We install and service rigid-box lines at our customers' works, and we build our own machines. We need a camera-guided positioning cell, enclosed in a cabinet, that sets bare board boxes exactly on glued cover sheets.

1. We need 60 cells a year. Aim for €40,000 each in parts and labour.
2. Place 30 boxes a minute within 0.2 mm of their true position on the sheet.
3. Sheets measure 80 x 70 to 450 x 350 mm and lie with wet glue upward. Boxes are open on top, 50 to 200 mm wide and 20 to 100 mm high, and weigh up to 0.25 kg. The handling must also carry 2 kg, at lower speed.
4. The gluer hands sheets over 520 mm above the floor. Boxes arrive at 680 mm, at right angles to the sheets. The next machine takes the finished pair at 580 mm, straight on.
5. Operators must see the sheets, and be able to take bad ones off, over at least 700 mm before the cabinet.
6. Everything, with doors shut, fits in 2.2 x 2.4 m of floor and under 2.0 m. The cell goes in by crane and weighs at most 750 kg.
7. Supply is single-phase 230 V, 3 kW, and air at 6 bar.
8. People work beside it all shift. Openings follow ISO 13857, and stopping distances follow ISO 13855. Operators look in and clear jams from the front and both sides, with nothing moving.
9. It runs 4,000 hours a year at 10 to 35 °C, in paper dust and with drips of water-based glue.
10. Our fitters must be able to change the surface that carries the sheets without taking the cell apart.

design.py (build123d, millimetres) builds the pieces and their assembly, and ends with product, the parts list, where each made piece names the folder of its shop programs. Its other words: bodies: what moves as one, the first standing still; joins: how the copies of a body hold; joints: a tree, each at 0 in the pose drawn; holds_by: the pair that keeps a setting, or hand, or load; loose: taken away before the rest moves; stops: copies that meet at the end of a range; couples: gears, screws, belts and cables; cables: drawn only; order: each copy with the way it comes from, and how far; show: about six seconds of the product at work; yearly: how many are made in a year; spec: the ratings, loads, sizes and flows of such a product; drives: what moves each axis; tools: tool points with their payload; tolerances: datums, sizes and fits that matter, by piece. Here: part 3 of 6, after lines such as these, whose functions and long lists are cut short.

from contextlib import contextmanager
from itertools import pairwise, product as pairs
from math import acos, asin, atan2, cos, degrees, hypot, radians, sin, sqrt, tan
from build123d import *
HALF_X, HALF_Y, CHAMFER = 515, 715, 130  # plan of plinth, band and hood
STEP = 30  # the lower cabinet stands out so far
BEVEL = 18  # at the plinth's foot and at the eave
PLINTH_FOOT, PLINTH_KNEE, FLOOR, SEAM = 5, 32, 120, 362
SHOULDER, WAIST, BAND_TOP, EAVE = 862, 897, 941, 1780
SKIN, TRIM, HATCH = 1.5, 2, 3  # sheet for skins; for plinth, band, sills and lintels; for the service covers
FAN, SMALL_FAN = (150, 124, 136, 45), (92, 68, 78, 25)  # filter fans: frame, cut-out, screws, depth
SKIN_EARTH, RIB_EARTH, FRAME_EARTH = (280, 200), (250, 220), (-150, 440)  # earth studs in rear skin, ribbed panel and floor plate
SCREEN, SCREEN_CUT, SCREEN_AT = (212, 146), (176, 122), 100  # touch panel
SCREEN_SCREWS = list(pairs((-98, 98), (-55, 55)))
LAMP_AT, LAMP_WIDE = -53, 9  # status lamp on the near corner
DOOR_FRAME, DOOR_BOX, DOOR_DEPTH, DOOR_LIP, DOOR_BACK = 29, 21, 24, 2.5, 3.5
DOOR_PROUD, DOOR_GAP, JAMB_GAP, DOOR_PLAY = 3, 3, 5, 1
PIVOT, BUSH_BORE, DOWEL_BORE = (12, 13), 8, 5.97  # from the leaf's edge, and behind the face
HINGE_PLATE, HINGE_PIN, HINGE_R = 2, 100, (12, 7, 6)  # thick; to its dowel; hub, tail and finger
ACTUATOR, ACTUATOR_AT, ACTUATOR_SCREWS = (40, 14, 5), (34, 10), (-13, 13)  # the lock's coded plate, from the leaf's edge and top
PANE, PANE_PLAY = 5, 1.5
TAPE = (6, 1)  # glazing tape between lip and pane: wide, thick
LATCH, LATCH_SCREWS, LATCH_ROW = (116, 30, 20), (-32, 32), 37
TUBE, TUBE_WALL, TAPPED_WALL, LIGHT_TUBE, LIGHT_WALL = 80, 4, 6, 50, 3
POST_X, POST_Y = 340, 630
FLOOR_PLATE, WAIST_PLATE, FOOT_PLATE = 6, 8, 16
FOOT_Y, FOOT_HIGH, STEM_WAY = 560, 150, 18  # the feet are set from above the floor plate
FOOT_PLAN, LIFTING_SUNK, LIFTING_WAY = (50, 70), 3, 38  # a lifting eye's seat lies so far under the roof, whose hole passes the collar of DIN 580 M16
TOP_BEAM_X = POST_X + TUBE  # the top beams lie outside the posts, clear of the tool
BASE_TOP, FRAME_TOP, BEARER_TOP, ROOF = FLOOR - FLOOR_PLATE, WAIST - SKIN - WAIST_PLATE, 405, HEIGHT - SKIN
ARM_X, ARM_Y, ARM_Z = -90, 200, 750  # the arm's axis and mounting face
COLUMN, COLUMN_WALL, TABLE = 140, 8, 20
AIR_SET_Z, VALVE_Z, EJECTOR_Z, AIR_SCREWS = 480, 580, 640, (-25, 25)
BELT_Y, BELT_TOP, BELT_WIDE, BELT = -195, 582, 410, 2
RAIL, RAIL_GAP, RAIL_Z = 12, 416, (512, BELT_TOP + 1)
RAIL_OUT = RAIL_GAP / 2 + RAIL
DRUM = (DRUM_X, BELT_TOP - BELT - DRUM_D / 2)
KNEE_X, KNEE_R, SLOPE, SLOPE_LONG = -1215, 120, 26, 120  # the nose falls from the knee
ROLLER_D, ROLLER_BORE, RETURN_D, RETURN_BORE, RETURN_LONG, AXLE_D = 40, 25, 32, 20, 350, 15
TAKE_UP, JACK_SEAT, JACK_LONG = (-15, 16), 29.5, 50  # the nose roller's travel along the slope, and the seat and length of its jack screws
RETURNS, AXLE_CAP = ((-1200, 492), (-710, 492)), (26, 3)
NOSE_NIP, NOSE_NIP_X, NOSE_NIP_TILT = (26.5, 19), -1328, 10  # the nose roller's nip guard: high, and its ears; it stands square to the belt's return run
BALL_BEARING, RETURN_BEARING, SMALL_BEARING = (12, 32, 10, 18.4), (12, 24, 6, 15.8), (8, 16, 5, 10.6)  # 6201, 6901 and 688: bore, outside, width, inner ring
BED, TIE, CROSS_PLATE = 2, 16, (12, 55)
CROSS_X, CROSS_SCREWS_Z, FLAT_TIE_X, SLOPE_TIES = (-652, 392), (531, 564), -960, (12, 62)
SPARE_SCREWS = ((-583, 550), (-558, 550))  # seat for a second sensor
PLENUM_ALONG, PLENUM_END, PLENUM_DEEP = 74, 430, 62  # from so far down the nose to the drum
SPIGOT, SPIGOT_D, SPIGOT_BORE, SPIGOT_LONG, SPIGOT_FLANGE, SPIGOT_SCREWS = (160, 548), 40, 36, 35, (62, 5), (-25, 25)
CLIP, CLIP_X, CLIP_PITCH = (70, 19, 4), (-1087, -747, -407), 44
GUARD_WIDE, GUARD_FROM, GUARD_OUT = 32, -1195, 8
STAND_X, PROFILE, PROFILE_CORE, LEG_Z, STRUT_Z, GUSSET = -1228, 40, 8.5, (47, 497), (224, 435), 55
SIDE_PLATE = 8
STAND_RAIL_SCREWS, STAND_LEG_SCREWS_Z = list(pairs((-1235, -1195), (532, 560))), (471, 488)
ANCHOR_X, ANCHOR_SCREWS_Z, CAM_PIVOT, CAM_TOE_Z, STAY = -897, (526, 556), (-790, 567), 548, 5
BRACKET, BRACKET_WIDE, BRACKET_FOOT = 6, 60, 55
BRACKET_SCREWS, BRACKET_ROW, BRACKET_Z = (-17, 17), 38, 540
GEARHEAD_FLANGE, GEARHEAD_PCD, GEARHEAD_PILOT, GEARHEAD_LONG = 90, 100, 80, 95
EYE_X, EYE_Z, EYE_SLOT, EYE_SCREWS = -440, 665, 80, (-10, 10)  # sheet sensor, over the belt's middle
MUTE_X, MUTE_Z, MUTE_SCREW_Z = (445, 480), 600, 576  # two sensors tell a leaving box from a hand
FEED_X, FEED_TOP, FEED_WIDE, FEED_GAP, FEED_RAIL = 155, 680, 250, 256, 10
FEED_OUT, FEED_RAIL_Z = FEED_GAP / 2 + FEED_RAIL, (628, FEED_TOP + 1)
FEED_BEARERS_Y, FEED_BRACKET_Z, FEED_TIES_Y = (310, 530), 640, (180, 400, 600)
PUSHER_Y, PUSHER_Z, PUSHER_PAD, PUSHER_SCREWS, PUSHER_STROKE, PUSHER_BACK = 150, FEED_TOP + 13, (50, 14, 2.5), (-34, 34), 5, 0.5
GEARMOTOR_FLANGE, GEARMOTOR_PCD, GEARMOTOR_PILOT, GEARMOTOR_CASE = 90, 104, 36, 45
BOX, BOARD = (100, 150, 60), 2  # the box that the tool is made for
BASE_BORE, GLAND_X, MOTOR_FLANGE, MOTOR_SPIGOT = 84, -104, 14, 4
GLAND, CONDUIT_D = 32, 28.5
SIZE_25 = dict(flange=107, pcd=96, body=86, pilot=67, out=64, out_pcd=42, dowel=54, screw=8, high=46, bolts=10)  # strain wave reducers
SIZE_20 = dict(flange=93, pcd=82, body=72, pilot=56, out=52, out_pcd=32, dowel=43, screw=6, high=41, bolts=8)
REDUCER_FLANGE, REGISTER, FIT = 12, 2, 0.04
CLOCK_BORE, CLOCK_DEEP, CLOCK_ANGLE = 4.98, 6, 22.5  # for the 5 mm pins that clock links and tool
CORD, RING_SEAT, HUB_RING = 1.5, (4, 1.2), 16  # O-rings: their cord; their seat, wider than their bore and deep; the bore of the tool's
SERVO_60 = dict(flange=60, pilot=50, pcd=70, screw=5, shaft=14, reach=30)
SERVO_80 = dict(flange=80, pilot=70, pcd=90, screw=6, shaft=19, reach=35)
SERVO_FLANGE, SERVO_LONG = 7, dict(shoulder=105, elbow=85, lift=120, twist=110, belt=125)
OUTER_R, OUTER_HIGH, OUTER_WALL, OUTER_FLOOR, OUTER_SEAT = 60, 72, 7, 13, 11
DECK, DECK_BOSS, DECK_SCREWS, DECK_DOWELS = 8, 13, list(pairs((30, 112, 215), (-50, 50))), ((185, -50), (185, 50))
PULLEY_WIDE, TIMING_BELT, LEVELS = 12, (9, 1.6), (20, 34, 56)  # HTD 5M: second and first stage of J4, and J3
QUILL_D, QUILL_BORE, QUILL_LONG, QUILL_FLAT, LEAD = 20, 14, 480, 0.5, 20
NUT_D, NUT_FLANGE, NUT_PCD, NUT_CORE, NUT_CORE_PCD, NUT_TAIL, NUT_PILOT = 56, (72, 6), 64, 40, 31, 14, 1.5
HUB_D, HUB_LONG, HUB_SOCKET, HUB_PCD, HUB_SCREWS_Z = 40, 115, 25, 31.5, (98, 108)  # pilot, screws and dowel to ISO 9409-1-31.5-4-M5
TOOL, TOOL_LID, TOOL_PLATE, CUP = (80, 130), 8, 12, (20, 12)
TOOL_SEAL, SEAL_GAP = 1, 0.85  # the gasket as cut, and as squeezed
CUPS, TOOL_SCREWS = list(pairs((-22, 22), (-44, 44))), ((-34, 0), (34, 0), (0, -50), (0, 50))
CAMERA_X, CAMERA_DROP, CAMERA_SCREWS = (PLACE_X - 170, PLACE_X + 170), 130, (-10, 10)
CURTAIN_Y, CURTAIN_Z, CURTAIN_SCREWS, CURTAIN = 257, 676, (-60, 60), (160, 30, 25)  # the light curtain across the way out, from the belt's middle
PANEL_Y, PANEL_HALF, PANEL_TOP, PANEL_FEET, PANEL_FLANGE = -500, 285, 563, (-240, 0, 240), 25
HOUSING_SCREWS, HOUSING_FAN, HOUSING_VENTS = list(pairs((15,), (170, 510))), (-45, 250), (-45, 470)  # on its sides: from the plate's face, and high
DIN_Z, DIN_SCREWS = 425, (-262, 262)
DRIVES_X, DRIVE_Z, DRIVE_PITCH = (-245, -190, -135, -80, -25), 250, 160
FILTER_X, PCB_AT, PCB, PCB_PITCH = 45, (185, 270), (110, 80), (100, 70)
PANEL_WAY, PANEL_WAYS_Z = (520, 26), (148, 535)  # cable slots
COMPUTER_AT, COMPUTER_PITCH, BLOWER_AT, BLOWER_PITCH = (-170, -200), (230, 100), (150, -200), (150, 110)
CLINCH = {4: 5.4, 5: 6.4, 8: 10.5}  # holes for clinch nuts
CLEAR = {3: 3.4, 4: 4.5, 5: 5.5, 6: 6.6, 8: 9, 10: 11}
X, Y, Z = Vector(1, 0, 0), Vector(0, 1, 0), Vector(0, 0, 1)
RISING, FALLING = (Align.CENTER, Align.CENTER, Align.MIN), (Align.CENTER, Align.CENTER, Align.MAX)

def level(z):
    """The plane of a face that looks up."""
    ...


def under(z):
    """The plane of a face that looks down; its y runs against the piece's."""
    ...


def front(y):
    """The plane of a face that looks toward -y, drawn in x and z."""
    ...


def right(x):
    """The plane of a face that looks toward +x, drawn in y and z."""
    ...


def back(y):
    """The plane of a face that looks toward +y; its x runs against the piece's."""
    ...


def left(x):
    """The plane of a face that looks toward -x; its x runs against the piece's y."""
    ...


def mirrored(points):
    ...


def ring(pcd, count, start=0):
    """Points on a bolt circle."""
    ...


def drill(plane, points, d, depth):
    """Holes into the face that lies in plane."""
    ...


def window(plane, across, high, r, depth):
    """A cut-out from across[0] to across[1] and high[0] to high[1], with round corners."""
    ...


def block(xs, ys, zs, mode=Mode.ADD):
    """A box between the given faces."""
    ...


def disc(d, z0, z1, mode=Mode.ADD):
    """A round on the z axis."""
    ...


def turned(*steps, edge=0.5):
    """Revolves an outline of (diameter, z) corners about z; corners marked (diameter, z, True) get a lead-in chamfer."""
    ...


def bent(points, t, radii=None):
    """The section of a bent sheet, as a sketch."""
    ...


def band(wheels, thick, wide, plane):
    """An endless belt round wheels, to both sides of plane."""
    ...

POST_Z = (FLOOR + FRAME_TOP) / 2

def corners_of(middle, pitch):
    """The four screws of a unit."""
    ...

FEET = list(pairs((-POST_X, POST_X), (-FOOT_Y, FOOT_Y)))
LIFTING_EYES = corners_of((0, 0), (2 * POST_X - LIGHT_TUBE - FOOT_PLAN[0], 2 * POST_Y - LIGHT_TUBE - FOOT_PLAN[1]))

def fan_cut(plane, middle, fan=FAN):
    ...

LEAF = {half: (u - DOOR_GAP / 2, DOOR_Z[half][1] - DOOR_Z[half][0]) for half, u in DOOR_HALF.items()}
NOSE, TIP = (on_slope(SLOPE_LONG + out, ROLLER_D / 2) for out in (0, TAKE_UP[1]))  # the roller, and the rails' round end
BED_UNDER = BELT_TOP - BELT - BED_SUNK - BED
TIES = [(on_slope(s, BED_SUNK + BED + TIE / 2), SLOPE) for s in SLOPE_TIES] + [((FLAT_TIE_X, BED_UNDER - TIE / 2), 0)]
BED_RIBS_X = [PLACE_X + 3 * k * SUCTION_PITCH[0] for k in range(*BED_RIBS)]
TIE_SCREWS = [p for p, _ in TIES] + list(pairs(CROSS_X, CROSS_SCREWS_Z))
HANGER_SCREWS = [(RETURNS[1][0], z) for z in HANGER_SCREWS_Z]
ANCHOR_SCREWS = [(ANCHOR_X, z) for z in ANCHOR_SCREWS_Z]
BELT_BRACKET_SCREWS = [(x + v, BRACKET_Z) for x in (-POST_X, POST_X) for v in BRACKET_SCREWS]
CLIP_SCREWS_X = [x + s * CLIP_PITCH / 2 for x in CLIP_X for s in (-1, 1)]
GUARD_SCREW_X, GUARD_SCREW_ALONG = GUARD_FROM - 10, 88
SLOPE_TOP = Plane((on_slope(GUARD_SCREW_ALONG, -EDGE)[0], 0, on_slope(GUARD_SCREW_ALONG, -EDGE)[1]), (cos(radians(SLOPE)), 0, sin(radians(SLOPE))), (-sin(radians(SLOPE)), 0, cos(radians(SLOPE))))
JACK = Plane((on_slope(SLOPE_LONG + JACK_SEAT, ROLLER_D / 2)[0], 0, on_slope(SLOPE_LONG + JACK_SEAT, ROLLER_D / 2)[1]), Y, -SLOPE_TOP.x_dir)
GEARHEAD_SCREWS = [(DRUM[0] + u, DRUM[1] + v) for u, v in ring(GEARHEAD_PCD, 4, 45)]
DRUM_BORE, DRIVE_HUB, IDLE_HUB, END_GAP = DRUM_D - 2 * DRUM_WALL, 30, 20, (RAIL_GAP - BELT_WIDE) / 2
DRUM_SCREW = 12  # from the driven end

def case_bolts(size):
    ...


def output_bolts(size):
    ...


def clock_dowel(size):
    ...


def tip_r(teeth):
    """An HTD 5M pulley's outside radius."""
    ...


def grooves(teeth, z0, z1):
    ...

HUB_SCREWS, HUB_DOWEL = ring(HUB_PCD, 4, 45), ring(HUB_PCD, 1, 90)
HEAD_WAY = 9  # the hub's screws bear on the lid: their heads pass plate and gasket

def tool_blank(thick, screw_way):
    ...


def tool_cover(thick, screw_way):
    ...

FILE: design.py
def make_tool_lid():
    with BuildPart() as lid:
        add(tool_cover(TOOL_LID, CLEAR[5]))
        drill(level(TOOL_LID), [(0, 0)], HUB_D, REGISTER)
        drill(level(TOOL_LID), HUB_DOWEL, 5, TOOL_LID)
    return lid.part


def make_tool_seal():
    return tool_cover(TOOL_SEAL, HEAD_WAY)


CHANNEL = (7, 4)  # wide, deep


def channels():
    """They lead the vacuum from the hub's bore to the four cups."""
    x, y = CUPS[-1]
    with BuildSketch() as plan:
        SlotCenterToCenter(2 * x, CHANNEL[0])
        with Locations((-x, 0), (x, 0)):
            SlotCenterToCenter(2 * y, CHANNEL[0], 90)
    return plan.sketch


def make_suction_plate():
    with BuildPart() as plate:
        add(tool_blank(TOOL_PLATE, HEAD_WAY))
        extrude(level(TOOL_PLATE) * channels(), -CHANNEL[1], mode=Mode.SUBTRACT)
        drill(level(TOOL_PLATE), CUPS, 5, TOOL_PLATE)
        drill(level(TOOL_PLATE), TOOL_SCREWS, 4, TOOL_PLATE)
    return plate.part


# ================================================================ electrics
DRIVE_SCREWS = [(x, DRIVE_Z + s * DRIVE_PITCH / 2) for x in (*DRIVES_X, FILTER_X) for s in (-1, 1)]
EARTH_AT = (255, 180)


def make_switch_plate():
    """Its face is y = 0; foot and sides are folded back."""
    bend, (long, wide) = 2 * TRIM + 0.5, PANEL_WAY
    with BuildPart() as plate:
        with BuildSketch(Plane.YZ):
            add(bent([(36, FLOOR), (0, FLOOR), (0, PANEL_TOP)], TRIM))
        extrude(amount=PANEL_HALF - bend, both=True)
        with BuildSketch(level(FLOOR + bend)):
            add(bent([(PANEL_HALF, PANEL_FLANGE), (PANEL_HALF, 0), (-PANEL_HALF, 0), (-PANEL_HALF, PANEL_FLANGE)], TRIM))
        extrude(amount=PANEL_TOP - FLOOR - bend)
        for z in PANEL_WAYS_Z:
            window(front(0), (-long / 2, long / 2), (z - wide / 2, z + wide / 2), 8, TRIM)
        drill(right(PANEL_HALF), HOUSING_SCREWS, CLINCH[4], 2 * PANEL_HALF)
        drill(level(FLOOR + TRIM), [(x, 20) for x in PANEL_FEET], CLEAR[6], TRIM)
        drill(front(0), DRIVE_SCREWS + [(x, DIN_Z) for x in DIN_SCREWS], CLINCH[4], TRIM)
        drill(front(0), [EARTH_AT], CLINCH[5], TRIM)
        drill(front(0), corners_of(PCB_AT, PCB_PITCH), 4.2, TRIM)  # for clinch standoffs
    return plate.part


HOUSING_HALF, HOUSING_TOP = PANEL_HALF + SKIN, PANEL_TOP + 2 + SKIN


def make_switch_housing():
    """Roof and sides from the switch plate to the front skin; the ribbed panel is its door. Air goes in by a fan and out by slots."""
    with BuildPart() as housing:
        with BuildSketch(front(PANEL_FLANGE)):
            add(bent([(-HOUSING_HALF, FLOOR + 3), (-HOUSING_HALF, HOUSING_TOP), (HOUSING_HALF, HOUSING_TOP), (HOUSING_HALF, FLOOR + 3)], SKIN))
        extrude(amount=PANEL_FLANGE + PANEL_Y + HALF_Y + STEP - SKIN - 1)
        drill(right(HOUSING_HALF), HOUSING_SCREWS, CLEAR[4], 2 * HOUSING_HALF)
        fan_cut(right(HOUSING_HALF), HOUSING_FAN, SMALL_FAN)
        with BuildSketch(right(-HOUSING_HALF)), Locations(HOUSING_VENTS), GridLocations(0, 10, 1, 10):
            SlotOverall(60, 4)
        extrude(amount=SKIN, mode=Mode.SUBTRACT)
    return housing.part


def make_output_board():
    """Switches the lamps and the vacuum valve for the PLC."""
    with BuildPart() as board:
        with BuildSketch():
            RectangleRounded(*PCB, 3)
        extrude(amount=1.6)
        drill(level(1.6), corners_of((0, 0), PCB_PITCH), 3.2, 1.6)
    return board.part


# ================================================================ bought pieces, drawn to their catalogue sizes
CAP_HEAD = {3: (5.5, 3, 2.5), 4: (7, 4, 3), 5: (8.5, 5, 4), 6: (10, 6, 5), 8: (13, 8, 6), 10: (16, 10, 8)}  # across, high, key
BUTTON_HEAD = {3: (5.7, 1.65, 2), 4: (7.6, 2.2, 2.5), 5: (9.5, 2.75, 3), 6: (10.5, 3.3, 4)}


def hexagon(flats, z0, z1, mode=Mode.ADD):
    with BuildSketch(level(z0)) as section:
        RegularPolygon(flats / 2, 6, major_radius=False)
    extrude(section.sketch, z1 - z0, mode=mode)


def make_cap_screw(d, long):
    across, high, key = CAP_HEAD[d]
    with BuildPart() as bolt:
        turned((0, -long), (d, -long, True), (d, 0), (across, 0), (across, high, True), (0, high), edge=d / 10)
        hexagon(key, 0.45 * high, high, Mode.SUBTRACT)
    return bolt.part


def make_button_screw(d, long):
    across, high, key = BUTTON_HEAD[d]
    with BuildPart() as bolt:
        turned((0, -long), (d, -long, True), (d, 0), (across, 0), (across, 0.15 * high), (0.8 * across, 0.6 * high), (0.45 * across, high), (0, high), edge=d / 10)
        hexagon(key, 0.4 * high, high, Mode.SUBTRACT)
    return bolt.part


def make_sunk_screw(d, long):
    with BuildPart() as bolt:
        turned((0, -long), (d, -long, True), (d, -0.62 * d), (2.24 * d, 0), (0, 0), edge=d / 10)
        hexagon(0.625 * d, -0.44 * d, 0, Mode.SUBTRACT)
    return bolt.part


def make_set_screw(d, long):
    with BuildPart() as grub:
        turned((0, -long), (d, -long, True), (d, 0), (0, 0), edge=d / 10)
        hexagon(d / 2, -0.39 * long, 0, Mode.SUBTRACT)
    return grub.part


def make_nut(d, flats, high):
    with BuildPart() as nut:
        hexagon(flats, 0, high)
        disc(d, 0, high, Mode.SUBTRACT)
    return nut.part


def make_round(outside, long, bore=0):
    """Washers, dowels, buffers and standoffs."""
    with BuildPart() as piece:
        turned((bore, 0), (outside, 0), (outside, long), (bore, long))
    return piece.part


def make_diamond_pin(d, long, land=1):
    """Its round half is pressed in; its head bears only on two lands, toward +y and -y, and so clocks without locating."""
    with BuildPart() as pin:
        turned((0, 0), (d, 0), (d, long / 2), (d - 0.02, long / 2), (d - 0.02, long), (0, long))
        with BuildSketch(level(long / 2)):
            Circle(d)
            Polygon((land / 2, d / 2), (-land / 2, d / 2), (-d / 3, 0), (-land / 2, -d / 2), (land / 2, -d / 2), (d / 3, 0), align=None, mode=Mode.SUBTRACT)
        extrude(amount=long / 2, mode=Mode.SUBTRACT)
    return pin.part


def make_clinch_nut(d, body, high=2, bite=0):
    with BuildPart() as nut:
        turned((d, -0.9), (CLINCH[d] + bite, -0.9), (CLINCH[d] + bite, 0), (body, 0), (body, high), (d, high))
    return nut.part


def make_spacer(long):
    with BuildPart() as spacer:
        hexagon(13, 0, long)
        disc(6, -8, 0)
        disc(6, long - 14, long, Mode.SUBTRACT)
    return spacer.part


def make_bearing_ring(size, outer):
    bore, outside, wide, inner = size
    return make_round(outside, wide, inner + 0.2) if outer else make_round(inner, wide, bore)


def make_o_ring(bore):
    with BuildPart() as seal:
        Torus((bore + CORD) / 2, CORD / 2)
    return seal.part


def make_grommet(d, deep):
    """Is pushed into a cable way of that size, up to its collar at z = 0."""
    with BuildPart() as grommet:
        turned((d - 4, -deep), (d + 0.2, -deep, True), (d + 0.2, 0), (d + 6, 0), (d + 6, 2), (d - 4, 2))
    return grommet.part


def make_edge_strip():
    """Lines a cable slot of the switch plate."""
    long, wide = PANEL_WAY
    with BuildPart() as strip:
        for more, deep in ((6, 2), (0.2, -TRIM)):
            with BuildSketch():
                RectangleRounded(long + more, wide + more, 8 + more / 2)
                RectangleRounded(long - 4, wide - 4, 6, mode=Mode.SUBTRACT)
            extrude(amount=deep)
    return strip.part


def make_glazing_tape(half):
    """Runs round a pane's edge."""
    wide, high = (v - 2 * (DOOR_BOX + PANE_PLAY) for v in LEAF[half])
    with BuildPart() as tape:
        with BuildSketch():
            RectangleRounded(wide, high, 3)
            Rectangle(wide - 2 * TAPE[0], high - 2 * TAPE[0], mode=Mode.SUBTRACT)
        extrude(amount=TAPE[1] / 2, both=True)
    return tape.part


def make_roof_plug():
    with BuildPart() as plug:
        turned((0, -4), (LIFTING_WAY + 0.2, -4, True), (LIFTING_WAY + 0.2, 0), (LIFTING_WAY + 6, 0), (LIFTING_WAY + 6, 1.5, True), (0, 1.5))
    return plug.part


def make_leg_tie():
    with BuildPart() as strap:
        with BuildSketch():
            RectangleRounded(PROFILE + 2.4, PROFILE + 2.4, 4.2)
            RectangleRounded(PROFILE, PROFILE, 3, mode=Mode.SUBTRACT)
        extrude(amount=1.8, both=True)
    return strap.part


PIVOT_NUT = 5  # the height of an M8 clinch nut


def make_pivot_bush():
    with BuildPart() as bush:
        turned((6.1, -6), (BUSH_BORE, -6, True), (BUSH_BORE, 0), (12, 0), (12, DOOR_GAP - HINGE_PLATE), (6.1, DOOR_GAP - HINGE_PLATE), edge=0.3)
    return bush.part


def make_pivot_screw():
    with BuildPart() as bolt:
        turned((0, -12), (6, -12, True), (6, -7), (8, -7), (8, 0), (0, 0))
        hexagon(10, 0, 6)
    return bolt.part


def make_foot(d, pad, cone, long, socket=0):
    with BuildPart() as foot:
        turned((0, 0), (pad, 0), (pad, 5), (0.5 * pad, 0.6 * cone), (1.5 * d, cone), (d, cone), (d, long, True), (0, long))
        if socket:
            hexagon(socket, long - socket, long, Mode.SUBTRACT)
    return foot.part


def make_t_nut():  # for an 8 mm slot; z = 0 is the profile's face
    with BuildPart() as nut:
        block((-8, 8), (-8, 8), (-8.5, -4))
        block((-8, 8), (-3.9, 3.9), (-4, -1))
        disc(6, -9, 0, Mode.SUBTRACT)
    return nut.part


GUSSET_SCREW = 34


def make_gusset():  # its flanges lie along +x and -z
    with BuildPart() as gusset:
        with BuildSketch(Plane.XZ):
            Polygon((0, 0), (GUSSET, 0), (GUSSET, -5), (22, -22), (5, -GUSSET), (0, -GUSSET), align=None)
        extrude(amount=19, both=True)
        block((5, GUSSET), (-15, 15), (-GUSSET, -5), Mode.SUBTRACT)
        drill(level(0), [(GUSSET_SCREW, 0)], CLEAR[6], 5)
        drill(right(5), [(0, -GUSSET_SCREW)], CLEAR[6], 5)
    return gusset.part


def make_stator(servo, long):
    """An AC servo's case with its plugs and encoder; the flange's face is z = 0."""
    a = servo["flange"]
    with BuildPart() as case:
        for cut, z0, z1 in ((a / 15, -SERVO_FLANGE, 0), (0.32 * a, -long, -SERVO_FLANGE)):
            with BuildSketch(level(z0)) as section:
                Rectangle(a, a)
                chamfer(section.vertices(), cut)
            extrude(amount=z1 - z0)
        disc(servo["pilot"], 0, 3)
        for z in (8 - long, 30 - long):
            block((-a / 2 - 10, -a / 2), (-7, 7), (z - 7, z + 7))  # encoder and power plugs
        disc(servo["shaft"] + 0.1, 15 - long, 3, Mode.SUBTRACT)
        disc(a / 2 + 0.6, 30 - long - 0.1, -14.9, Mode.SUBTRACT)
        drill(level(0), ring(servo["pcd"], 4, 45), CLEAR[servo["screw"]], SERVO_FLANGE)
    return case.part


def key(d, z0, z1, mode=Mode.ADD):
    """A parallel key on the +x side of a shaft, or its way in a hub."""
    wide = round(0.32 * d)
    block((0, d / 2 + 0.4 * wide), (-wide / 2, wide / 2), (z0, z1), mode)


def make_rotor(servo, long):
    with BuildPart() as rotor:
        disc(servo["shaft"], 16 - long, servo["reach"])
        disc(servo["flange"] / 2, 30 - long, -15)
        key(servo["shaft"], 5, servo["reach"])
        if servo is SERVO_60:
            disc(5, servo["reach"] - 12, servo["reach"], Mode.SUBTRACT)
    return rotor.part


def make_reducer_case(size):
    """Circular spline and the crossed roller bearing's outer ring; z = 0 is the face that it is bolted on."""
    high, bore = size["high"], size["out"] + 0.1
    with BuildPart() as case:
        turned((bore, -3), (size["pilot"] - FIT, -3), (size["pilot"] - FIT, 0), (size["flange"], 0, True), (size["flange"], REDUCER_FLANGE, True), (size["body"], REDUCER_FLANGE),
               (size["body"], high - 3, True), (bore, high - 3), (bore, high - 8), (bore + 8, high - 8), (bore + 8, high - 16), (bore, high - 16))
        drill(level(REDUCER_FLANGE), case_bolts(size), CLEAR[5], REDUCER_FLANGE)
    return case.part


def make_flexspline(size):
    high, d = size["high"], size["out"] - FIT
    with BuildPart() as cup:
        turned((d - 2, 1), (d, 1), (d, high - 15.95), (d + 8, high - 15.95), (d + 8, high - 8.05), (d, high - 8.05), (d, high, True), (14, high), (14, 24), (d - 2, 24))
        drill(level(high), output_bolts(size), size["screw"], 13)
        drill(level(high), clock_dowel(size), 5, CLOCK_DEEP)
    return cup.part


SHAFT_END = {SIZE_25["out"]: SERVO_60["reach"] - MOTOR_FLANGE - MOTOR_SPIGOT, SIZE_20["out"]: SERVO_60["reach"] - OUTER_SEAT}


def make_wave_generator(size):
    end, d = SHAFT_END[size["out"]], size["out"] - 2.2
    with BuildPart() as cam:
        turned((SERVO_60["shaft"], 1), (d, 1), (d, 11), (26, 11), (26, end + 3), (CLEAR[5], end + 3), (CLEAR[5], end), (SERVO_60["shaft"], end))
        key(SERVO_60["shaft"], 0, end, Mode.SUBTRACT)
    return cam.part


def make_motor_pulley(teeth, servo, hub):
    """Flanged, with a keyed hub of (diameter, length) above it."""
    d = 2 * tip_r(teeth)
    with BuildPart() as pulley:
        disc(d, 0, PULLEY_WIDE)
        grooves(teeth, 1, PULLEY_WIDE - 1)
        for z in (0, PULLEY_WIDE - 1):
            disc(d + 5, z, z + 1)
        disc(hub[0], PULLEY_WIDE, PULLEY_WIDE + hub[1])
        disc(servo["shaft"], 0, PULLEY_WIDE + hub[1], Mode.SUBTRACT)
        key(servo["shaft"], 0, PULLEY_WIDE + hub[1], Mode.SUBTRACT)
        drill(front(-hub[0] / 2), [(0, PULLEY_WIDE + hub[1] / 2)], 4, hub[0] / 2)
    return pulley.part


LIFT_HUB, TWIST_HUB = (30, 10), (18, 7)


def make_timing_belt(*wheels):  # its teeth are left out
    """Round pulleys given as (x, teeth)."""
    return band([(x, 0, tip_r(teeth)) for x, teeth in wheels], TIMING_BELT[1], TIMING_BELT[0], level(PULLEY_WIDE / 2))


def make_quill():  # the helical ball track is left out
    with BuildPart() as quill:
        turned((QUILL_BORE, 0), (QUILL_D - 0.02, 0, True), (QUILL_D - 0.02, QUILL_LONG, True), (QUILL_BORE, QUILL_LONG))
        for s in (-1, 1):
            block((-1.5, 1.5), (s * (QUILL_D / 2 - 1.5), s * QUILL_D), (0, QUILL_LONG), Mode.SUBTRACT)  # spline grooves
        block((QUILL_D / 2 - QUILL_FLAT, QUILL_D), (-8, 8), (3, HUB_SOCKET - 2), Mode.SUBTRACT)  # flat for the hub's set screws
    return quill.part


SPLINE_REACH, BALL_REACH = LEVELS[0], OUTER_HIGH + DECK - LEVELS[2] - PULLEY_WIDE  # from a nut's flange to its pulley


def make_nut_housing(reach):
    """The flanged outer ring of a rotary nut; z = 0 is the flange's seat."""
    (flange, thick), bore = NUT_FLANGE, NUT_CORE + 0.1
    with BuildPart() as housing:
        turned((bore, -thick), (flange, -thick), (flange, 0), (NUT_D - FIT, 0), (NUT_D - FIT, reach - 2, True), (bore, reach - 2), (bore, 6), (bore + 6, 6), (bore + 6, -2), (bore, -2))
        drill(level(0), ring(NUT_PCD, 4, 45), CLEAR[4], thick)
    return housing.part


def make_rotary_nut(reach, splined):
    bore, pilot, end = QUILL_D + 0.06, NUT_CORE - FIT / 2, reach + NUT_PILOT
    with BuildPart() as nut:
        turned((bore, -NUT_TAIL), (NUT_CORE, -NUT_TAIL, True), (NUT_CORE, -1.95), (NUT_CORE + 6, -1.95), (NUT_CORE + 6, 5.95), (pilot, 5.95), (pilot, end, True), (bore, end), edge=0.3)
        drill(level(end), ring(NUT_CORE_PCD, 4), 4, 11)
        for s in (-1, 1) * splined:
            block((-1.46, 1.46), (s * (QUILL_D / 2 - 1.4), s * (QUILL_D / 2 + 1)), (-NUT_TAIL, end))  # rows of balls
    return nut.part


def make_suction_cup():
    d, high = CUP
    with BuildPart() as cup:
        turned((2.5, 6), (5, 6), (5, 0), (9, 0), (9, -7), (d, 0.6 - high), (d, -high), (d - 2, -high), (2.5, -8))
    return cup.part


def make_tube_fitting():
    with BuildPart() as fitting:
        turned((2.5, -5), (5, -5), (5, 0), (11, 0), (11, 16), (6.2, 16), (6.2, 3), (2.5, 3))
    return fitting.part


def make_gland():  # M32 x 1.5
    bore = CONDUIT_D + 0.4
    with BuildPart() as gland:
        turned((bore, -11), (GLAND, -11), (GLAND, 0), (38, 0), (38, 24), (34, 28), (bore, 28))
        hexagon(39, 0, 6)
        disc(bore, 0, 6, Mode.SUBTRACT)
    return gland.part


GEARHEAD_SHAFT, GEARHEAD_EAR, INPUT_SCREW = (20, 40), 10, 14 - GEARHEAD_LONG


def make_gearhead():  # its output face is z = 0
    with BuildPart() as case:
        for a, z in ((GEARHEAD_FLANGE, 0), (SERVO_80["flange"], 20 - GEARHEAD_LONG)):
            with BuildSketch(level(z)):
                RectangleRounded(a, a, 6)
            extrude(amount=-20 if z else -GEARHEAD_EAR)
        disc(GEARHEAD_PILOT, -GEARHEAD_LONG, 3)
        for d, z0, z1 in ((GEARHEAD_SHAFT[0] + 0.1, -20, 3), (60.2, -52, -19.95), (40.1, -GEARHEAD_LONG, -52), (SERVO_80["pilot"], -GEARHEAD_LONG, 3.5 - GEARHEAD_LONG)):
            disc(d, z0, z1, Mode.SUBTRACT)
        drill(level(0), ring(GEARHEAD_PCD, 4, 45), 6, GEARHEAD_EAR)
        drill(Plane((0, SERVO_80["flange"] / 2, INPUT_SCREW), X, Y), [(0, 0)], 8, SERVO_80["flange"] / 2)
        drill(under(-GEARHEAD_LONG), ring(SERVO_80["pcd"], 4, 45), 6, 14)
    return case.part


def make_gearhead_output():
    d, long = GEARHEAD_SHAFT
    with BuildPart() as carrier:
        turned((0, -51.95), (60, -51.95), (60, -20), (d - 0.02, -20), (d - 0.02, long, True), (0, long))
        key(d, 8, long)
    return carrier.part


def make_gearhead_input():
    with BuildPart() as sun:
        disc(40, 6 - GEARHEAD_LONG, -52.5)
        disc(SERVO_80["shaft"], -GEARHEAD_LONG, SERVO_80["reach"] - GEARHEAD_LONG, Mode.SUBTRACT)
        key(SERVO_80["shaft"], -GEARHEAD_LONG, SERVO_80["reach"] - GEARHEAD_LONG, Mode.SUBTRACT)
        drill(Plane((0, 20, INPUT_SCREW), X, Y), [(0, 0)], 5, 20)
    return sun.part


def make_gearmotor():
    with BuildPart() as case:
        with BuildSketch():
            RectangleRounded(GEARMOTOR_FLANGE, GEARMOTOR_FLANGE, 8)
        extrude(amount=-GEARMOTOR_CASE)
        turned((0, -150), (84, -150, True), (84, -1), (GEARMOTOR_PILOT, -1), (GEARMOTOR_PILOT, 3), (0, 3), edge=5)
        block((-52, -30), (-15, 15), (-120, -80))  # terminal box
        disc(15.1, -30, 3, Mode.SUBTRACT)
        disc(50.2, -30.05, -14.95, Mode.SUBTRACT)
        drill(level(0), ring(GEARMOTOR_PCD, 4, 45), CLEAR[6], GEARMOTOR_CASE)
    return case.part


def make_gearmotor_shaft():
    with BuildPart() as shaft:
        turned((0, -30), (50, -30), (50, -15), (14.98, -15), (14.98, 38, True), (0, 38))
        block((6.5, 8), (-8, 8), (15, 38), Mode.SUBTRACT)  # flat
    return shaft.part


PUSHER_RODS, PUSHER_PISTON = ((-12, 0), (12, 0)), (-17, -13)


def make_pusher_cylinder():  # its face is z = 0
    with BuildPart() as body:
        block((-40, 40), (-11, 11), (-5, 0))
        block((-24, 24), (-11, 11), (-30, 0))
        drill(level(0), PUSHER_RODS, 4.1, -PUSHER_PISTON[0])
        drill(level(PUSHER_PISTON[1] + PUSHER_STROKE), PUSHER_RODS, 6.1, PUSHER_PISTON[1] + PUSHER_STROKE - PUSHER_PISTON[0])
        drill(level(0), [(u, 0) for u in PUSHER_SCREWS], CLEAR[4], 5)
    return body.part


def make_pusher_pad():
    wide, high, thick = PUSHER_PAD
    with BuildPart() as pad:
        with BuildSketch():
            RectangleRounded(wide, high, 2)
        extrude(amount=thick)
        with Locations(*PUSHER_RODS):
            disc(4, PUSHER_PISTON[0], 0)
            disc(6, *PUSHER_PISTON)
    return pad.part


def make_photo_eye():  # M12 x 1; it looks along -z
    with BuildPart() as eye:
        turned((0, 0), (12, 0), (12, 36), (10, 36), (10, 48), (0, 48))
    return eye.part


def make_camera():  # it looks down, and its back lies on y = 0
    with BuildPart() as camera:
        block((-14.5, 14.5), (-29, 0), (-26, 16))
        with Locations((0, -14.5, 0)):
            disc(30, -72, -26)  # C-mount lens
            disc(12, 16, 24)
        drill(Plane((0, 0, 0), X, Y), [(v, 0) for v in CAMERA_SCREWS], 3, 6)
    return camera.part

def make_lamp_bar():
    half = POST_X - LIGHT_TUBE / 2
    with BuildPart() as lamp:
        block((-20, 20), (-14, 14), (-half, half))
        drill(level(half), [(0, 0)], 6, 14)
        drill(under(-half), [(0, 0)], 6, 14)
    return lamp.part


def make_status_lamp():  # it runs up the corner and over the eave
    with BuildPart() as lamp:
        with BuildSketch(Plane.YZ):
            add(bent([(BEVEL - 3, ROOF - 3 * (ROOF - EAVE) / BEVEL), (0, EAVE), (0, BAND_TOP + 3)], 2.5, [2 * SKIN]))
        extrude(amount=LAMP_WIDE / 2, both=True)
    return lamp.part


def make_light_curtain():  # its bracket lies on z = 0, and it looks along +y
    long, wide, deep = CURTAIN
    with BuildPart() as curtain:
        block((-long / 2, long / 2), (-10, 12), (0, 4))
        block((-long / 2, long / 2), (12, 12 + wide), (0, deep))
        drill(level(4), [(v, 0) for v in CURTAIN_SCREWS], CLEAR[5], 4)
    return curtain.part


LATCH_FACE = DOOR_DEPTH - DOOR_PROUD + ACTUATOR[2]


def make_door_switch():  # hangs under a lintel; the plates of the shut doors lie against it
    wide, deep, high = LATCH
    with BuildPart() as switch:
        block((-wide / 2, wide / 2), (LATCH_FACE, LATCH_FACE + deep), (-high, 0))
        drill(level(0), [(u, LATCH_ROW) for u in LATCH_SCREWS], CLEAR[4], high)
    return switch.part


def make_door_actuator():
    with BuildPart() as actuator:
        Box(*ACTUATOR, align=RISING)
        with Locations(*[(u, 0, ACTUATOR[2]) for u in ACTUATOR_SCREWS]):
            CounterSinkHole(CLEAR[3] / 2, 3.4, ACTUATOR[2], 90)
    return actuator.part


def make_panel_device(head, high, bore=0, deep=45):
    """A button, switch, socket or union for a 22.5 hole; z = 0 is the panel's face."""
    with BuildPart() as device:
        turned((bore, -deep), (20, -deep), (20, -14), (22, -14), (22, 0), (29, 0), (29, high - 12), (head, high - 12), (head, high, True), (bore, high), edge=3)
    return device.part


def make_touch_panel():
    with BuildPart() as screen:
        with BuildSketch():
            RectangleRounded(*SCREEN, 5)
        extrude(amount=3)
        with BuildSketch():
            RectangleRounded(SCREEN_CUT[0] - 1, SCREEN_CUT[1] - 1, 4)
        extrude(amount=-34)
        drill(level(3), SCREEN_SCREWS, CLEAR[4], 3)
    return screen.part


def make_filter_fan(size, cut, pitch, deep):
    with BuildPart() as fan:
        with BuildSketch():
            RectangleRounded(size, size, 6)
        extrude(amount=12)
        with BuildSketch():
            RectangleRounded(cut - 2, cut - 2, 6)
        extrude(amount=-deep)
        disc(cut - 10, -deep, 6, Mode.SUBTRACT)
        with Locations((0, 0, 9)), GridLocations(0, 12, 1, cut // 12):
            Box(cut - 12, 6, 6, mode=Mode.SUBTRACT)  # louvres
        drill(under(0), corners_of((0, 0), (pitch, pitch)), 4, 9)
    return fan.part


def make_earth_lug():
    with BuildPart() as lug:
        disc(10, 0, 1)
        block((-2.5, 2.5), (0, 16), (0, 1))
        block((-2.5, 2.5), (9, 16), (0, 5))  # crimp barrel
        disc(5.3, 0, 1, Mode.SUBTRACT)
    return lug.part


def make_din_rail():
    with BuildPart() as hat:
        with BuildSketch(Plane.YZ):
            Polygon((0, -13.5), (0, 13.5), (-6.5, 13.5), (-6.5, 17.5), (-7.5, 17.5), (-7.5, 12.5), (-1, 12.5), (-1, -12.5), (-7.5, -12.5), (-7.5, -17.5), (-6.5, -17.5), (-6.5, -13.5), align=None)
        extrude(amount=DIN_SCREWS[1] + 10, both=True)
        drill(front(-1), [(x, 0) for x in DIN_SCREWS], CLEAR[4], 1)
    return hat.part


# on the top-hat rail: its middle, then wide, high and deep
DIN = {"Terminal block": (228, 50, 60, 66), "Breaker": (183, 36, 85, 75), "Contactor": (140, 45, 80, 90), "Power supply": (32, 63, 125, 115),
       "Safety relay": (-29, 45, 100, 115), "PLC": (-119, 130, 100, 80), "Blower relay": (-198, 22.5, 80, 85), "Network switch": (-230, 30, 105, 80)}
SECOND = -47  # the second contactor, from the first


def make_din_device(name):
    _, wide, high, deep = DIN[name]
    with BuildPart() as device:
        block((-wide / 2, wide / 2), (12 - deep, -3), (-high / 2, high / 2))
        block((-wide / 2, wide / 2), (-deep, -10), (-22.5, 22.5))
        block((-wide, wide), (-7.5, 0), (-16.9, 16.9), Mode.SUBTRACT)
        block((-wide, wide), (-7.5, -6.5), (-17.5, 17.5), Mode.SUBTRACT)  # its clip for the 35 mm rail
    return device.part


def make_drive(deep):
    """A book-shaped servo drive or mains filter, with its back on y = 0."""
    with BuildPart() as drive:
        block((-22, 22), (-3, 0), (-DRIVE_PITCH / 2 - 7, DRIVE_PITCH / 2 + 7))
        block((-22, 22), (-deep, 0), (8 - DRIVE_PITCH / 2, DRIVE_PITCH / 2 - 8))
        for z in (-45, 0, 45):
            block((-8, 8), (-deep - 12, -deep), (z - 15, z + 15))  # plugs
        drill(front(-3), [(0, s * DRIVE_PITCH / 2) for s in (-1, 1)], CLEAR[4], 3)
    return drive.part


def make_computer():
    long, wide = COMPUTER_PITCH
    with BuildPart() as computer:
        block((-long / 2 - 10, long / 2 + 10), (-80, 80), (0, 3))
        block((10 - long / 2, long / 2 - 10), (-80, 80), (0, 85))
        with Locations((0, 0, 85)), GridLocations(14, 0, 14, 1):
            Box(7, 160, 20, mode=Mode.SUBTRACT)  # fins
        drill(level(3), corners_of((0, 0), COMPUTER_PITCH), CLEAR[5], 3)
    return computer.part


BLOWER_INLET = (40, 110, 60)


def make_blower():
    with BuildPart() as blower:
        block((-90, 90), (-70, 70), (0, 4))
        block((-55, 55), (-70, 70), (0, 70))
        with Locations(front(0).location * Pos(0, 125)):
            disc(120, -70, 70)  # motor
            disc(220, 70, 125)  # side channel
        for x in (-BLOWER_INLET[0], BLOWER_INLET[0]):
            with Locations(front(0).location * Pos(x, BLOWER_INLET[2])):
                disc(SPIGOT_D, -BLOWER_INLET[1], 80)
        drill(level(4), corners_of((0, 0), BLOWER_PITCH), CLEAR[6], 4)
    return blower.part


def make_air_unit(bowl):
    """Filter regulator, valve, or valve with ejector and vacuum switch; its back lies on z = 0."""
    with BuildPart() as air:
        block((-33, 33), (-12, 12), (0, 4))
        block((-18, 18), (-20, 20), (0, 45))
        if bowl:
            with Locations(front(0).location * Pos(0, 25)):
                disc(34, -55, 90)
        drill(level(4), [(v, 0) for v in AIR_SCREWS], CLEAR[5], 4)
    return air.part


def make_box():
    wide, long, high = BOX
    with BuildPart() as box:
        Box(wide, long, high, align=RISING)
        with Locations((0, 0, BOARD)):
            Box(wide - 2 * BOARD, long - 2 * BOARD, high, align=RISING, mode=Mode.SUBTRACT)
    return box.part


SHEET = 0.3


def make_cover_sheet():
    wide, long, high = BOX
    with BuildPart() as sheet:
        with BuildSketch():
            Rectangle(long + 2 * high + 30, wide)
            Rectangle(long + 30, wide + 2 * high + 30)
        extrude(amount=SHEET)
    return sheet.part


# ================================================================ where each copy stands, and in what order it goes in
PLACES, BODIES, JOINS, ORDER, SCREWS = {}, {"frame": []}, [], [], {}
bench = [dict(frame=Location(), body="frame", steps=ORDER)]
HERE, FLIP = Location(), Rot(180, 0, 0)
UPRIGHT, ALONG_Y, ACROSS = Rot(0, 90, 0), Rot(0, 0, 90), Rot(90, 0, 0)  # x down; x along y; z toward -y
STANDARDS = {"Cap": "ISO4762", "Button": "ISO7380", "Sunk": "ISO10642", "Set": "ISO4026"}


@contextmanager
def on(frame=HERE, body=None):
    """What follows is placed in that frame, and moves with that body."""
    now = bench[-1]
    bench.append(dict(now, frame=now["frame"] * frame, body=body or now["body"]))
    yield
    bench.pop()


def step(copies, way):
    """One step of the order; way is a move, or several, from the place outward."""
    steps, turn = bench[-1]["steps"], Location((0, 0, 0), bench[-1]["frame"].orientation)
    moves = [(turn * Pos(v)).position for v in (way if isinstance(way, list) else [way])] if way is not None else []
    if not steps:
        steps.append({"put": copies})
    elif not moves:
        steps.append({"put": copies, "in_place": "wound"})
    elif len(moves) == 1:
        steps.append({"put": copies, "from": rounded(moves[0].normalized()), "travel": round(moves[0].length, 1)})
    else:
        steps.append({"put": copies, "path": [rounded(m) for m in moves]})
    return copies


def rounded(vector):
    return [round(v, 6) + 0.0 for v in vector]


@contextmanager
def aside(name, way):
    """What follows is built as a group, which then goes in."""
    steps = []
    bench.append(dict(bench[-1], steps=steps))
    yield
    bench.pop()
    bench[-1]["steps"].append({"group": name, "steps": steps})
    if len(bench[-1]["steps"]) == 1:
        bench[-1]["steps"].append({"put": ["@" + name]})
    else:
        step(["@" + name], way)


def copy_of(piece, place=HERE, body=None):
    PLACES.setdefault(piece, []).append(bench[-1]["frame"] * place)
    name = f"{piece}-{len(PLACES[piece])}"
    BODIES.setdefault(body or bench[-1]["body"], []).append(name)
    return name


def fit(piece, way, place=HERE, body=None):
    return step([copy_of(piece, place, body)], way)[0]


def each(piece, way, places):
    """Several copies that don't touch, in one step."""
    return step([copy_of(piece, p) for p in places], way)


def insert(piece, plane, points, travel):
    """Copies that stand on a face and come from its normal."""
    return each(piece, plane.z_dir * travel, [plane.location * Pos(*p) for p in points])


def screw(kind, d, long, plane, points=((0, 0),), way=None):
    """Screws in the arm, in the drives and in the door stops get medium-strength threadlocker."""
    name = f"{kind} screw M{d}x{long}"
    SCREWS[name] = {"bought": f"{STANDARDS[kind]} M{d}x{long}"}
    return each(name, way or plane.z_dir * (long + 2), [plane.location * Pos(*p) for p in points])


def join(how, first, *others):
    JOINS.extend([first, other, how] for other in others)


def flank(side, y, points):
    """The face at side * y that looks away from y = 0, and (x, z) points on it."""
    return (back(y), mirrored(points)) if side > 0 else (front(-y), points)


# ---------------------------------------------------------------- frame: MIG fillet welds, painted afterwards
SIDES = (-1, 1)
base_z, bearer_z, top_z, roof_z = BASE_TOP - TUBE / 2, BEARER_TOP - TUBE / 2, FRAME_TOP - TUBE / 2, ROOF - LIGHT_TUBE / 2
ARM = Location((ARM_X, ARM_Y, ARM_Z), (0, 0, -90))
with aside("frame", None):
    beams = [fit("Base beam", -X, Pos(-POST_X, 0, base_z) * ALONG_Y)]
    ties = each("Cross beam", 100 * X, [Pos(0, y, base_z) for y in (-POST_Y, ARM_Y - COLUMN / 2, ARM_Y + COLUMN / 2, POST_Y)])
    beams.append(fit("Base beam", 100 * X, Pos(POST_X, 0, base_z) * ALONG_Y))
    floor_plate = fit("Floor plate", 50 * Z, Pos(0, 0, BASE_TOP))
    column = fit("Column", 100 * Z, Pos(ARM_X, ARM_Y, FLOOR))
    join("weld", column, floor_plate, fit("Arm table", 50 * Z, ARM))
    join("weld", floor_plate, *ties)
    for s, beam in zip(SIDES, beams):
        x = s * POST_X
        join("weld", beam, floor_plate, *ties, *each("Foot plate", -30 * Z, [Pos(x, t * FOOT_Y, BASE_TOP - TUBE - FOOT_PLATE) for t in SIDES]))
        posts = each("Post", 100 * Z, [Pos(x, t * POST_Y, POST_Z) * Rot(0, 0, 90 - 90 * s) * UPRIGHT for t in SIDES])
        for beam in (fit("Belt bearer", 100 * X * s, Pos(x, 0, bearer_z) * ALONG_Y), fit("Top beam", 100 * Z, Pos(s * TOP_BEAM_X, 0, top_z) * ALONG_Y), floor_plate):
            join("weld", beam, *posts)
    for y in FEED_BEARERS_Y:
        join("weld", fit("Feed bearer", 100 * Z, Pos(0, y, bearer_z)), "Belt bearer-1", "Belt bearer-2")
    for k, t in enumerate(SIDES):
        join("weld", fit("Cross beam", 100 * Z, Pos(0, t * POST_Y, top_z)), f"Post-{k + 1}", f"Post-{k + 3}")
    waist_plate = fit("Waist plate", 50 * Z, Pos(0, 0, FRAME_TOP))
    join("weld", waist_plate, "Top beam-1", "Top beam-2", "Cross beam-5", "Cross beam-6")
    for s in SIDES:
        posts = each("Upper post", 60 * Z, [Pos(s * POST_X, t * POST_Y, (WAIST - SKIN + ROOF - LIGHT_TUBE) / 2) * UPRIGHT for t in SIDES])
        join("weld", waist_plate, *posts)
        join("weld", fit("Roof beam", 60 * Z, Pos(s * POST_X, 0, roof_z) * ALONG_Y * Rot(90 - 90 * s, 0, 0)), *posts)
    for t in SIDES:
        join("weld", fit("Roof tie", 60 * Z, Pos(0, t * POST_Y, roof_z)), "Roof beam-1", "Roof beam-2")
    for at, (i, k) in zip(LIFTING_EYES, pairs((1, 2), (1, 2))):
        join("weld", fit("Foot plate", 40 * Z, Pos(*at, ROOF - LIFTING_SUNK - FOOT_PLATE)), f"Roof beam-{i}", f"Roof tie-{k}")
    each("Levelling foot", -(FOOT_HIGH + 10) * Z, [Pos(*p) for p in FEET])
    insert("Lock nut M16", level(FLOOR), FEET, 40)  # both are reached through the service covers

# ---------------------------------------------------------------- electrics and air
with on(Pos(0, PANEL_Y)):
    with aside("switch plate", [5 * Z, -400 * Y]):
        plate = fit("Switch plate", Z)
        join("press", plate, *each("Standoff", 12 * Y, [front(TRIM).location * Pos(*p) for p in corners_of(PCB_AT, PCB_PITCH)]))
        join("press", plate, *insert("Clinch nut M5", back(TRIM), mirrored([EARTH_AT]), 10))
        join("press", plate, *insert("Clinch nut M4", back(TRIM), mirrored(DRIVE_SCREWS + [(x, DIN_Z) for x in DIN_SCREWS]), 10))
        join("press", plate, *insert("Edge strip", back(TRIM), [(0, z) for z in PANEL_WAYS_Z], 10))
        join("press", plate, *insert("Clinch nut M4", left(PANEL_HALF - TRIM), mirrored(HOUSING_SCREWS), 10), *insert("Clinch nut M4", right(TRIM - PANEL_HALF), HOUSING_SCREWS, 10))
        fit("Output board", -20 * Y, front(TRIM - 10).location * Pos(*PCB_AT))
        screw("Button", 3, 6, front(TRIM - 11.6), corners_of(PCB_AT, PCB_PITCH))
        hat = fit("Top-hat rail", -20 * Y, Pos(0, 0, DIN_Z))
        screw("Button", 4, 6, front(-1), [(x, DIN_Z) for x in DIN_SCREWS])
        for name, (x, *_) in DIN.items():
            join("snap", hat, fit(name, -30 * Y, Pos(x, 0, DIN_Z)))
        join("snap", hat, fit("Contactor", -30 * Y, Pos(DIN["Contactor"][0] + SECOND, 0, DIN_Z)))
        each("Servo drive", -30 * Y, [Pos(x, 0, DRIVE_Z) for x in DRIVES_X])
        fit("Mains filter", -30 * Y, Pos(FILTER_X, 0, DRIVE_Z))
        screw("Cap", 4, 8, front(-3), DRIVE_SCREWS)
        insert("Toothed washer", front(0), [EARTH_AT], 10)
        insert("Earth lug", front(-0.6), [EARTH_AT], 10)
        screw("Button", 5, 8, front(-1.6), [EARTH_AT])
        with aside("switch housing", -300 * Y):
            fit("Switch housing", Z)
            insert("Housing fan", right(HOUSING_HALF), [HOUSING_FAN], 40)
            screw("Button", 4, 8, left(PANEL_HALF), mirrored(corners_of(HOUSING_FAN, (SMALL_FAN[2],) * 2)))
        screw("Button", 4, 8, right(HOUSING_HALF), HOUSING_SCREWS)
        screw("Button", 4, 8, left(-HOUSING_HALF), mirrored(HOUSING_SCREWS))
    screw("Button", 6, 8, level(FLOOR + TRIM), [(x, 20) for x in PANEL_FEET])
insert("Toothed washer", level(FLOOR), [FRAME_EARTH], 10)
insert("Earth lug", level(FLOOR + 0.6), [FRAME_EARTH], 10)
screw("Button", 5, 8, level(FLOOR + 1.6), [FRAME_EARTH])
fit("Controller", 700 * Z, Pos(*COMPUTER_AT, FLOOR))
screw("Button", 5, 8, level(FLOOR + 3), corners_of(COMPUTER_AT, COMPUTER_PITCH))
fit("Blower", 700 * Z, Pos(*BLOWER_AT, FLOOR))
screw("Button", 6, 10, level(FLOOR + 4), corners_of(BLOWER_AT, BLOWER_PITCH))
for name, z in (("Filter regulator", AIR_SET_Z), ("Pusher valve", VALVE_Z), ("Vacuum ejector", EJECTOR_Z)):
    fit(name, -60 * X, left(ARM_X - COLUMN / 2).location * Pos(-ARM_Y, z))
    screw("Cap", 5, 12, left(ARM_X - COLUMN / 2 - 4), [(v - ARM_Y, z) for v in AIR_SCREWS])


# ---------------------------------------------------------------- conveyors
def bearing(kind, place, way, body):
    """Both rings go in together: the inner one stands still, the outer one belongs to the body that turns."""
    return step([copy_of(f"{kind} inner", place), copy_of(f"{kind} outer", place, body)], way)


def idle_roller(kind, at, long, body, way, turn=0):
    name, wide = ("Return bearing", RETURN_BEARING[2]) if kind == "Return" else ("Roller bearing", BALL_BEARING[2])
    with on(Pos(at[0], 0, at[1]) * ACROSS), aside(body, way):
        shell = fit(f"{kind} roller", Z, body=body)
        shaft = fit(f"{kind} axle", (long + 60) * Z, Rot(0, 0, turn))
        for s in SIDES:  # a sleeve presses on both rings at once
            for race, seat in zip(bearing(name, Pos(0, 0, s * (long - wide) / 2 - wide / 2), 70 * s * Z, body), (shaft, shell)):
                join("press", race, seat)
    return shell


def free_end(long, seat, body):
    """The far end of a driven roller: the bearing is pressed on its stub axle, and then by its outer ring into the seat."""
    with aside(f"{body} stub", 20 * Z):
        stub = fit("Stub axle", Z, Pos(0, 0, long + END_GAP) * FLIP)
        inner, outer = bearing("Roller bearing", Pos(0, 0, long - BALL_BEARING[2]), -20 * Z, body)
    join("press", inner, stub)
    join("press", outer, seat)


def photo_eye(plane, point, sunk, thick):
    """Is screwed into a plate from the face that lies in plane, until it stands so far through, and locked by a nut."""
    insert("Photo-eye", plane.offset(-thick - sunk), [point], 30)
    insert("Lock nut M12", plane, [point], 55)


def servo(name, size, place, way, rotor_body):
    """A motor's two parts, which go in as one."""
    return step([copy_of(f"{name} stator", place), copy_of(f"{name} rotor", place, rotor_body)], way)


def motor_screws(size, long, place):
    screw("Cap", size["screw"], long, Plane(place * under(-SERVO_FLANGE).location), ring(size["pcd"], 4, 45))


with on(Pos(0, BELT_Y)):
    with aside("sheet conveyor", [10 * Z, 2000 * X]):
        with aside("bed", None):
            bed = fit("Bed", Z)
            join("weld", bed, *each("Cross plate", -70 * Z, [Pos(x, 0, BED_UNDER - CROSS_PLATE[1] / 2) * ACROSS for x in CROSS_X]),
                 *each("Tie bar", -40 * Z, [Pos(x, 0, z) * Rot(0, -slope, 0) * ACROSS for (x, z), slope in TIES]),
                 *each("Bed rib", -60 * Z, [Pos(x, 0, BED_UNDER) for x in BED_RIBS_X]), fit("Plenum", -70 * Z))
            join("weld", "Plenum-1", fit("Nose nip guard", -30 * Z, Pos(NOSE_NIP_X, 0, BED_UNDER - PLENUM_DEEP) * Rot(0, -NOSE_NIP_TILT, 0)))
        drive = Pos(DRUM[0], RAIL_OUT, DRUM[1]) * ACROSS
        with aside("belt drive", 60 * Y):
            fit("Far rail", Z, Pos(0, RAIL_OUT - RAIL / 2))
            insert("Spigot", *flank(1, RAIL_OUT, [SPIGOT]), 30)
            screw("Cap", 4, 16, *flank(1, RAIL_OUT + SPIGOT_FLANGE[1], [(SPIGOT[0] + u, SPIGOT[1]) for u in SPIGOT_SCREWS]))
            step([copy_of("Gearhead", drive), copy_of("Gearhead output", drive, "drum"), copy_of("Gearhead input", drive, "belt rotor")], 60 * Y)
            screw("Sunk", 6, 20, front(RAIL_OUT - RAIL), GEARHEAD_SCREWS)
            servo("Belt motor", SERVO_80, drive * Pos(0, 0, -GEARHEAD_LONG), 60 * Y, "belt rotor")
            motor_screws(SERVO_80, 20, drive * Pos(0, 0, -GEARHEAD_LONG))
            with on(drive, "belt rotor"):
                screw("Set", 5, 10, back(SERVO_80["shaft"] / 2 + 10), [(0, INPUT_SCREW)], 40 * Y)
        screw("Button", 6, 25, *flank(1, RAIL_OUT, TIE_SCREWS))
        with on(drive * Pos(0, 0, RAIL + END_GAP)):
            with aside("drum", 60 * Z):
                drum = fit("Drum", Z, body="drum")
                join("press", drum, fit("Drive hub", -50 * Z, body="drum"), fit("Idle hub", 40 * Z, Pos(0, 0, BELT_WIDE) * FLIP, "drum"))
                free_end(BELT_WIDE, "Idle hub-1", "drum")
            with on(body="drum"):
                screw("Set", 6, 20, right(12.4 + 20), [(0, DRUM_SCREW)])
        idle_roller("Nose", NOSE, BELT_WIDE, "nose roller", [20 * Z, -80 * X], SLOPE)
        fit("Sheet belt", None)
        fit("Near rail", -30 * Y, Pos(0, RAIL / 2 - RAIL_OUT))
        screw("Button", 6, 25, *flank(-1, RAIL_OUT, [*TIE_SCREWS, DRUM]))
        insert("Jack screw", JACK, [(s * (RAIL_OUT - RAIL / 2), 0) for s in SIDES], JACK_LONG + 2)  # they draw the nose roller out, and so tighten the belt
        for s in SIDES:
            outside, plate_y = RAIL_OUT + SIDE_PLATE, Pos(0, s * (RAIL_OUT + SIDE_PLATE / 2))
            for name in ("Stand plate", "Hanger", "Stay anchor", "Tracking cam"):
                fit(name, 20 * s * Y, plate_y)
            fit("Stay", 20 * s * Y, Pos(0, s * (outside + STAY / 2)))
            screw("Button", 6, 16, *flank(s, outside, [*STAND_RAIL_SCREWS, *HANGER_SCREWS, ANCHOR_SCREWS[1]]))
            insert("Washer M6", *flank(s, outside + STAY, [ANCHOR_SCREWS[0], CAM_PIVOT]), 10)
            screw("Button", 6, 25, *flank(s, outside + STAY + 1.6, [ANCHOR_SCREWS[0], CAM_PIVOT]))
            screw("Button", 4, 8, *flank(s, RAIL_OUT, SPARE_SCREWS))
            with on(Pos(0, s * (RAIL_OUT - RAIL / 2))):
                fit("Nose guard", 30 * s * Y, Pos(0, s * GUARD_OUT))
                screw("Button", 4, 10, level(RAIL_Z[1] + TRIM), [(GUARD_SCREW_X, 0)])
                screw("Button", 4, 10, SLOPE_TOP.offset(TRIM))
                each("Belt clip", 20 * Z, [Pos(x, 0, RAIL_Z[1]) * Rot(0, 0, 90 + 90 * s) for x in CLIP_X])
                screw("Sunk", 4, 12, level(RAIL_Z[1] + CLIP[2]), [(x, 0) for x in CLIP_SCREWS_X])
            each("Belt bracket", 20 * s * Y, [Pos(t * POST_X, s * RAIL_OUT, BEARER_TOP) * Rot(0, 0, 90 + 90 * s) for t in SIDES])
            screw("Button", 6, 16, *flank(s, RAIL_OUT + BRACKET, BELT_BRACKET_SCREWS))
        for k, at in enumerate(RETURNS):
            idle_roller("Return", at, RETURN_LONG, f"return roller {k + 1}", -70 * Y)
            fit("Nip guard", -70 * Z, Pos(at[0], 0, at[1]))
            for s in SIDES:
                insert("Axle cap", *flank(s, RAIL_OUT + SIDE_PLATE, [at]), 10)
                screw("Button", 6, 20, *flank(s, RAIL_OUT + SIDE_PLATE + AXLE_CAP[1], [at]))
        fit("Eye bracket", 60 * Z, Pos(EYE_X, RAIL_OUT))
        screw("Button", 6, 12, *flank(1, RAIL_OUT + 3, [(EYE_X + v, BRACKET_Z) for v in EYE_SCREWS]))
        with aside("sheet eye", 30 * Z):
            fit("Photo-eye", Z, Pos(EYE_X, 0, EYE_Z - 12))
            fit("Lock nut M12", 50 * Z, Pos(EYE_X, 0, EYE_Z + 3))
        fit("Lock nut M12", -20 * Z, Pos(EYE_X, 0, EYE_Z - 6))
        fit("Muting plate", -20 * Y, Pos(0, -RAIL_OUT))
        screw("Button", 6, 12, *flank(-1, RAIL_OUT + 3, [(x, MUTE_SCREW_Z) for x in MUTE_X]))
        for x in MUTE_X:
            photo_eye(front(-RAIL_OUT - 3), (x, MUTE_Z), 10, 3)
    screw("Cap", 6, 12, level(BEARER_TOP + BRACKET), [(x + v, s * (RAIL_OUT + BRACKET_ROW)) for x in (-POST_X, POST_X) for v in BRACKET_SCREWS for s in SIDES])

FEED = Location((FEED_X, 0, 0), (0, 0, 90))
with on(FEED):
    for s in SIDES:
        each("Feed bracket", 30 * Z, [Pos(y, s * (FEED_OUT + BRACKET), BEARER_TOP) * Rot(0, 0, 90 - 90 * s) for y in FEED_BEARERS_Y])
        screw("Cap", 6, 12, level(BEARER_TOP + BRACKET), [(y + v, s * (FEED_OUT + BRACKET - BRACKET_ROW)) for y in FEED_BEARERS_Y for v in BRACKET_SCREWS])
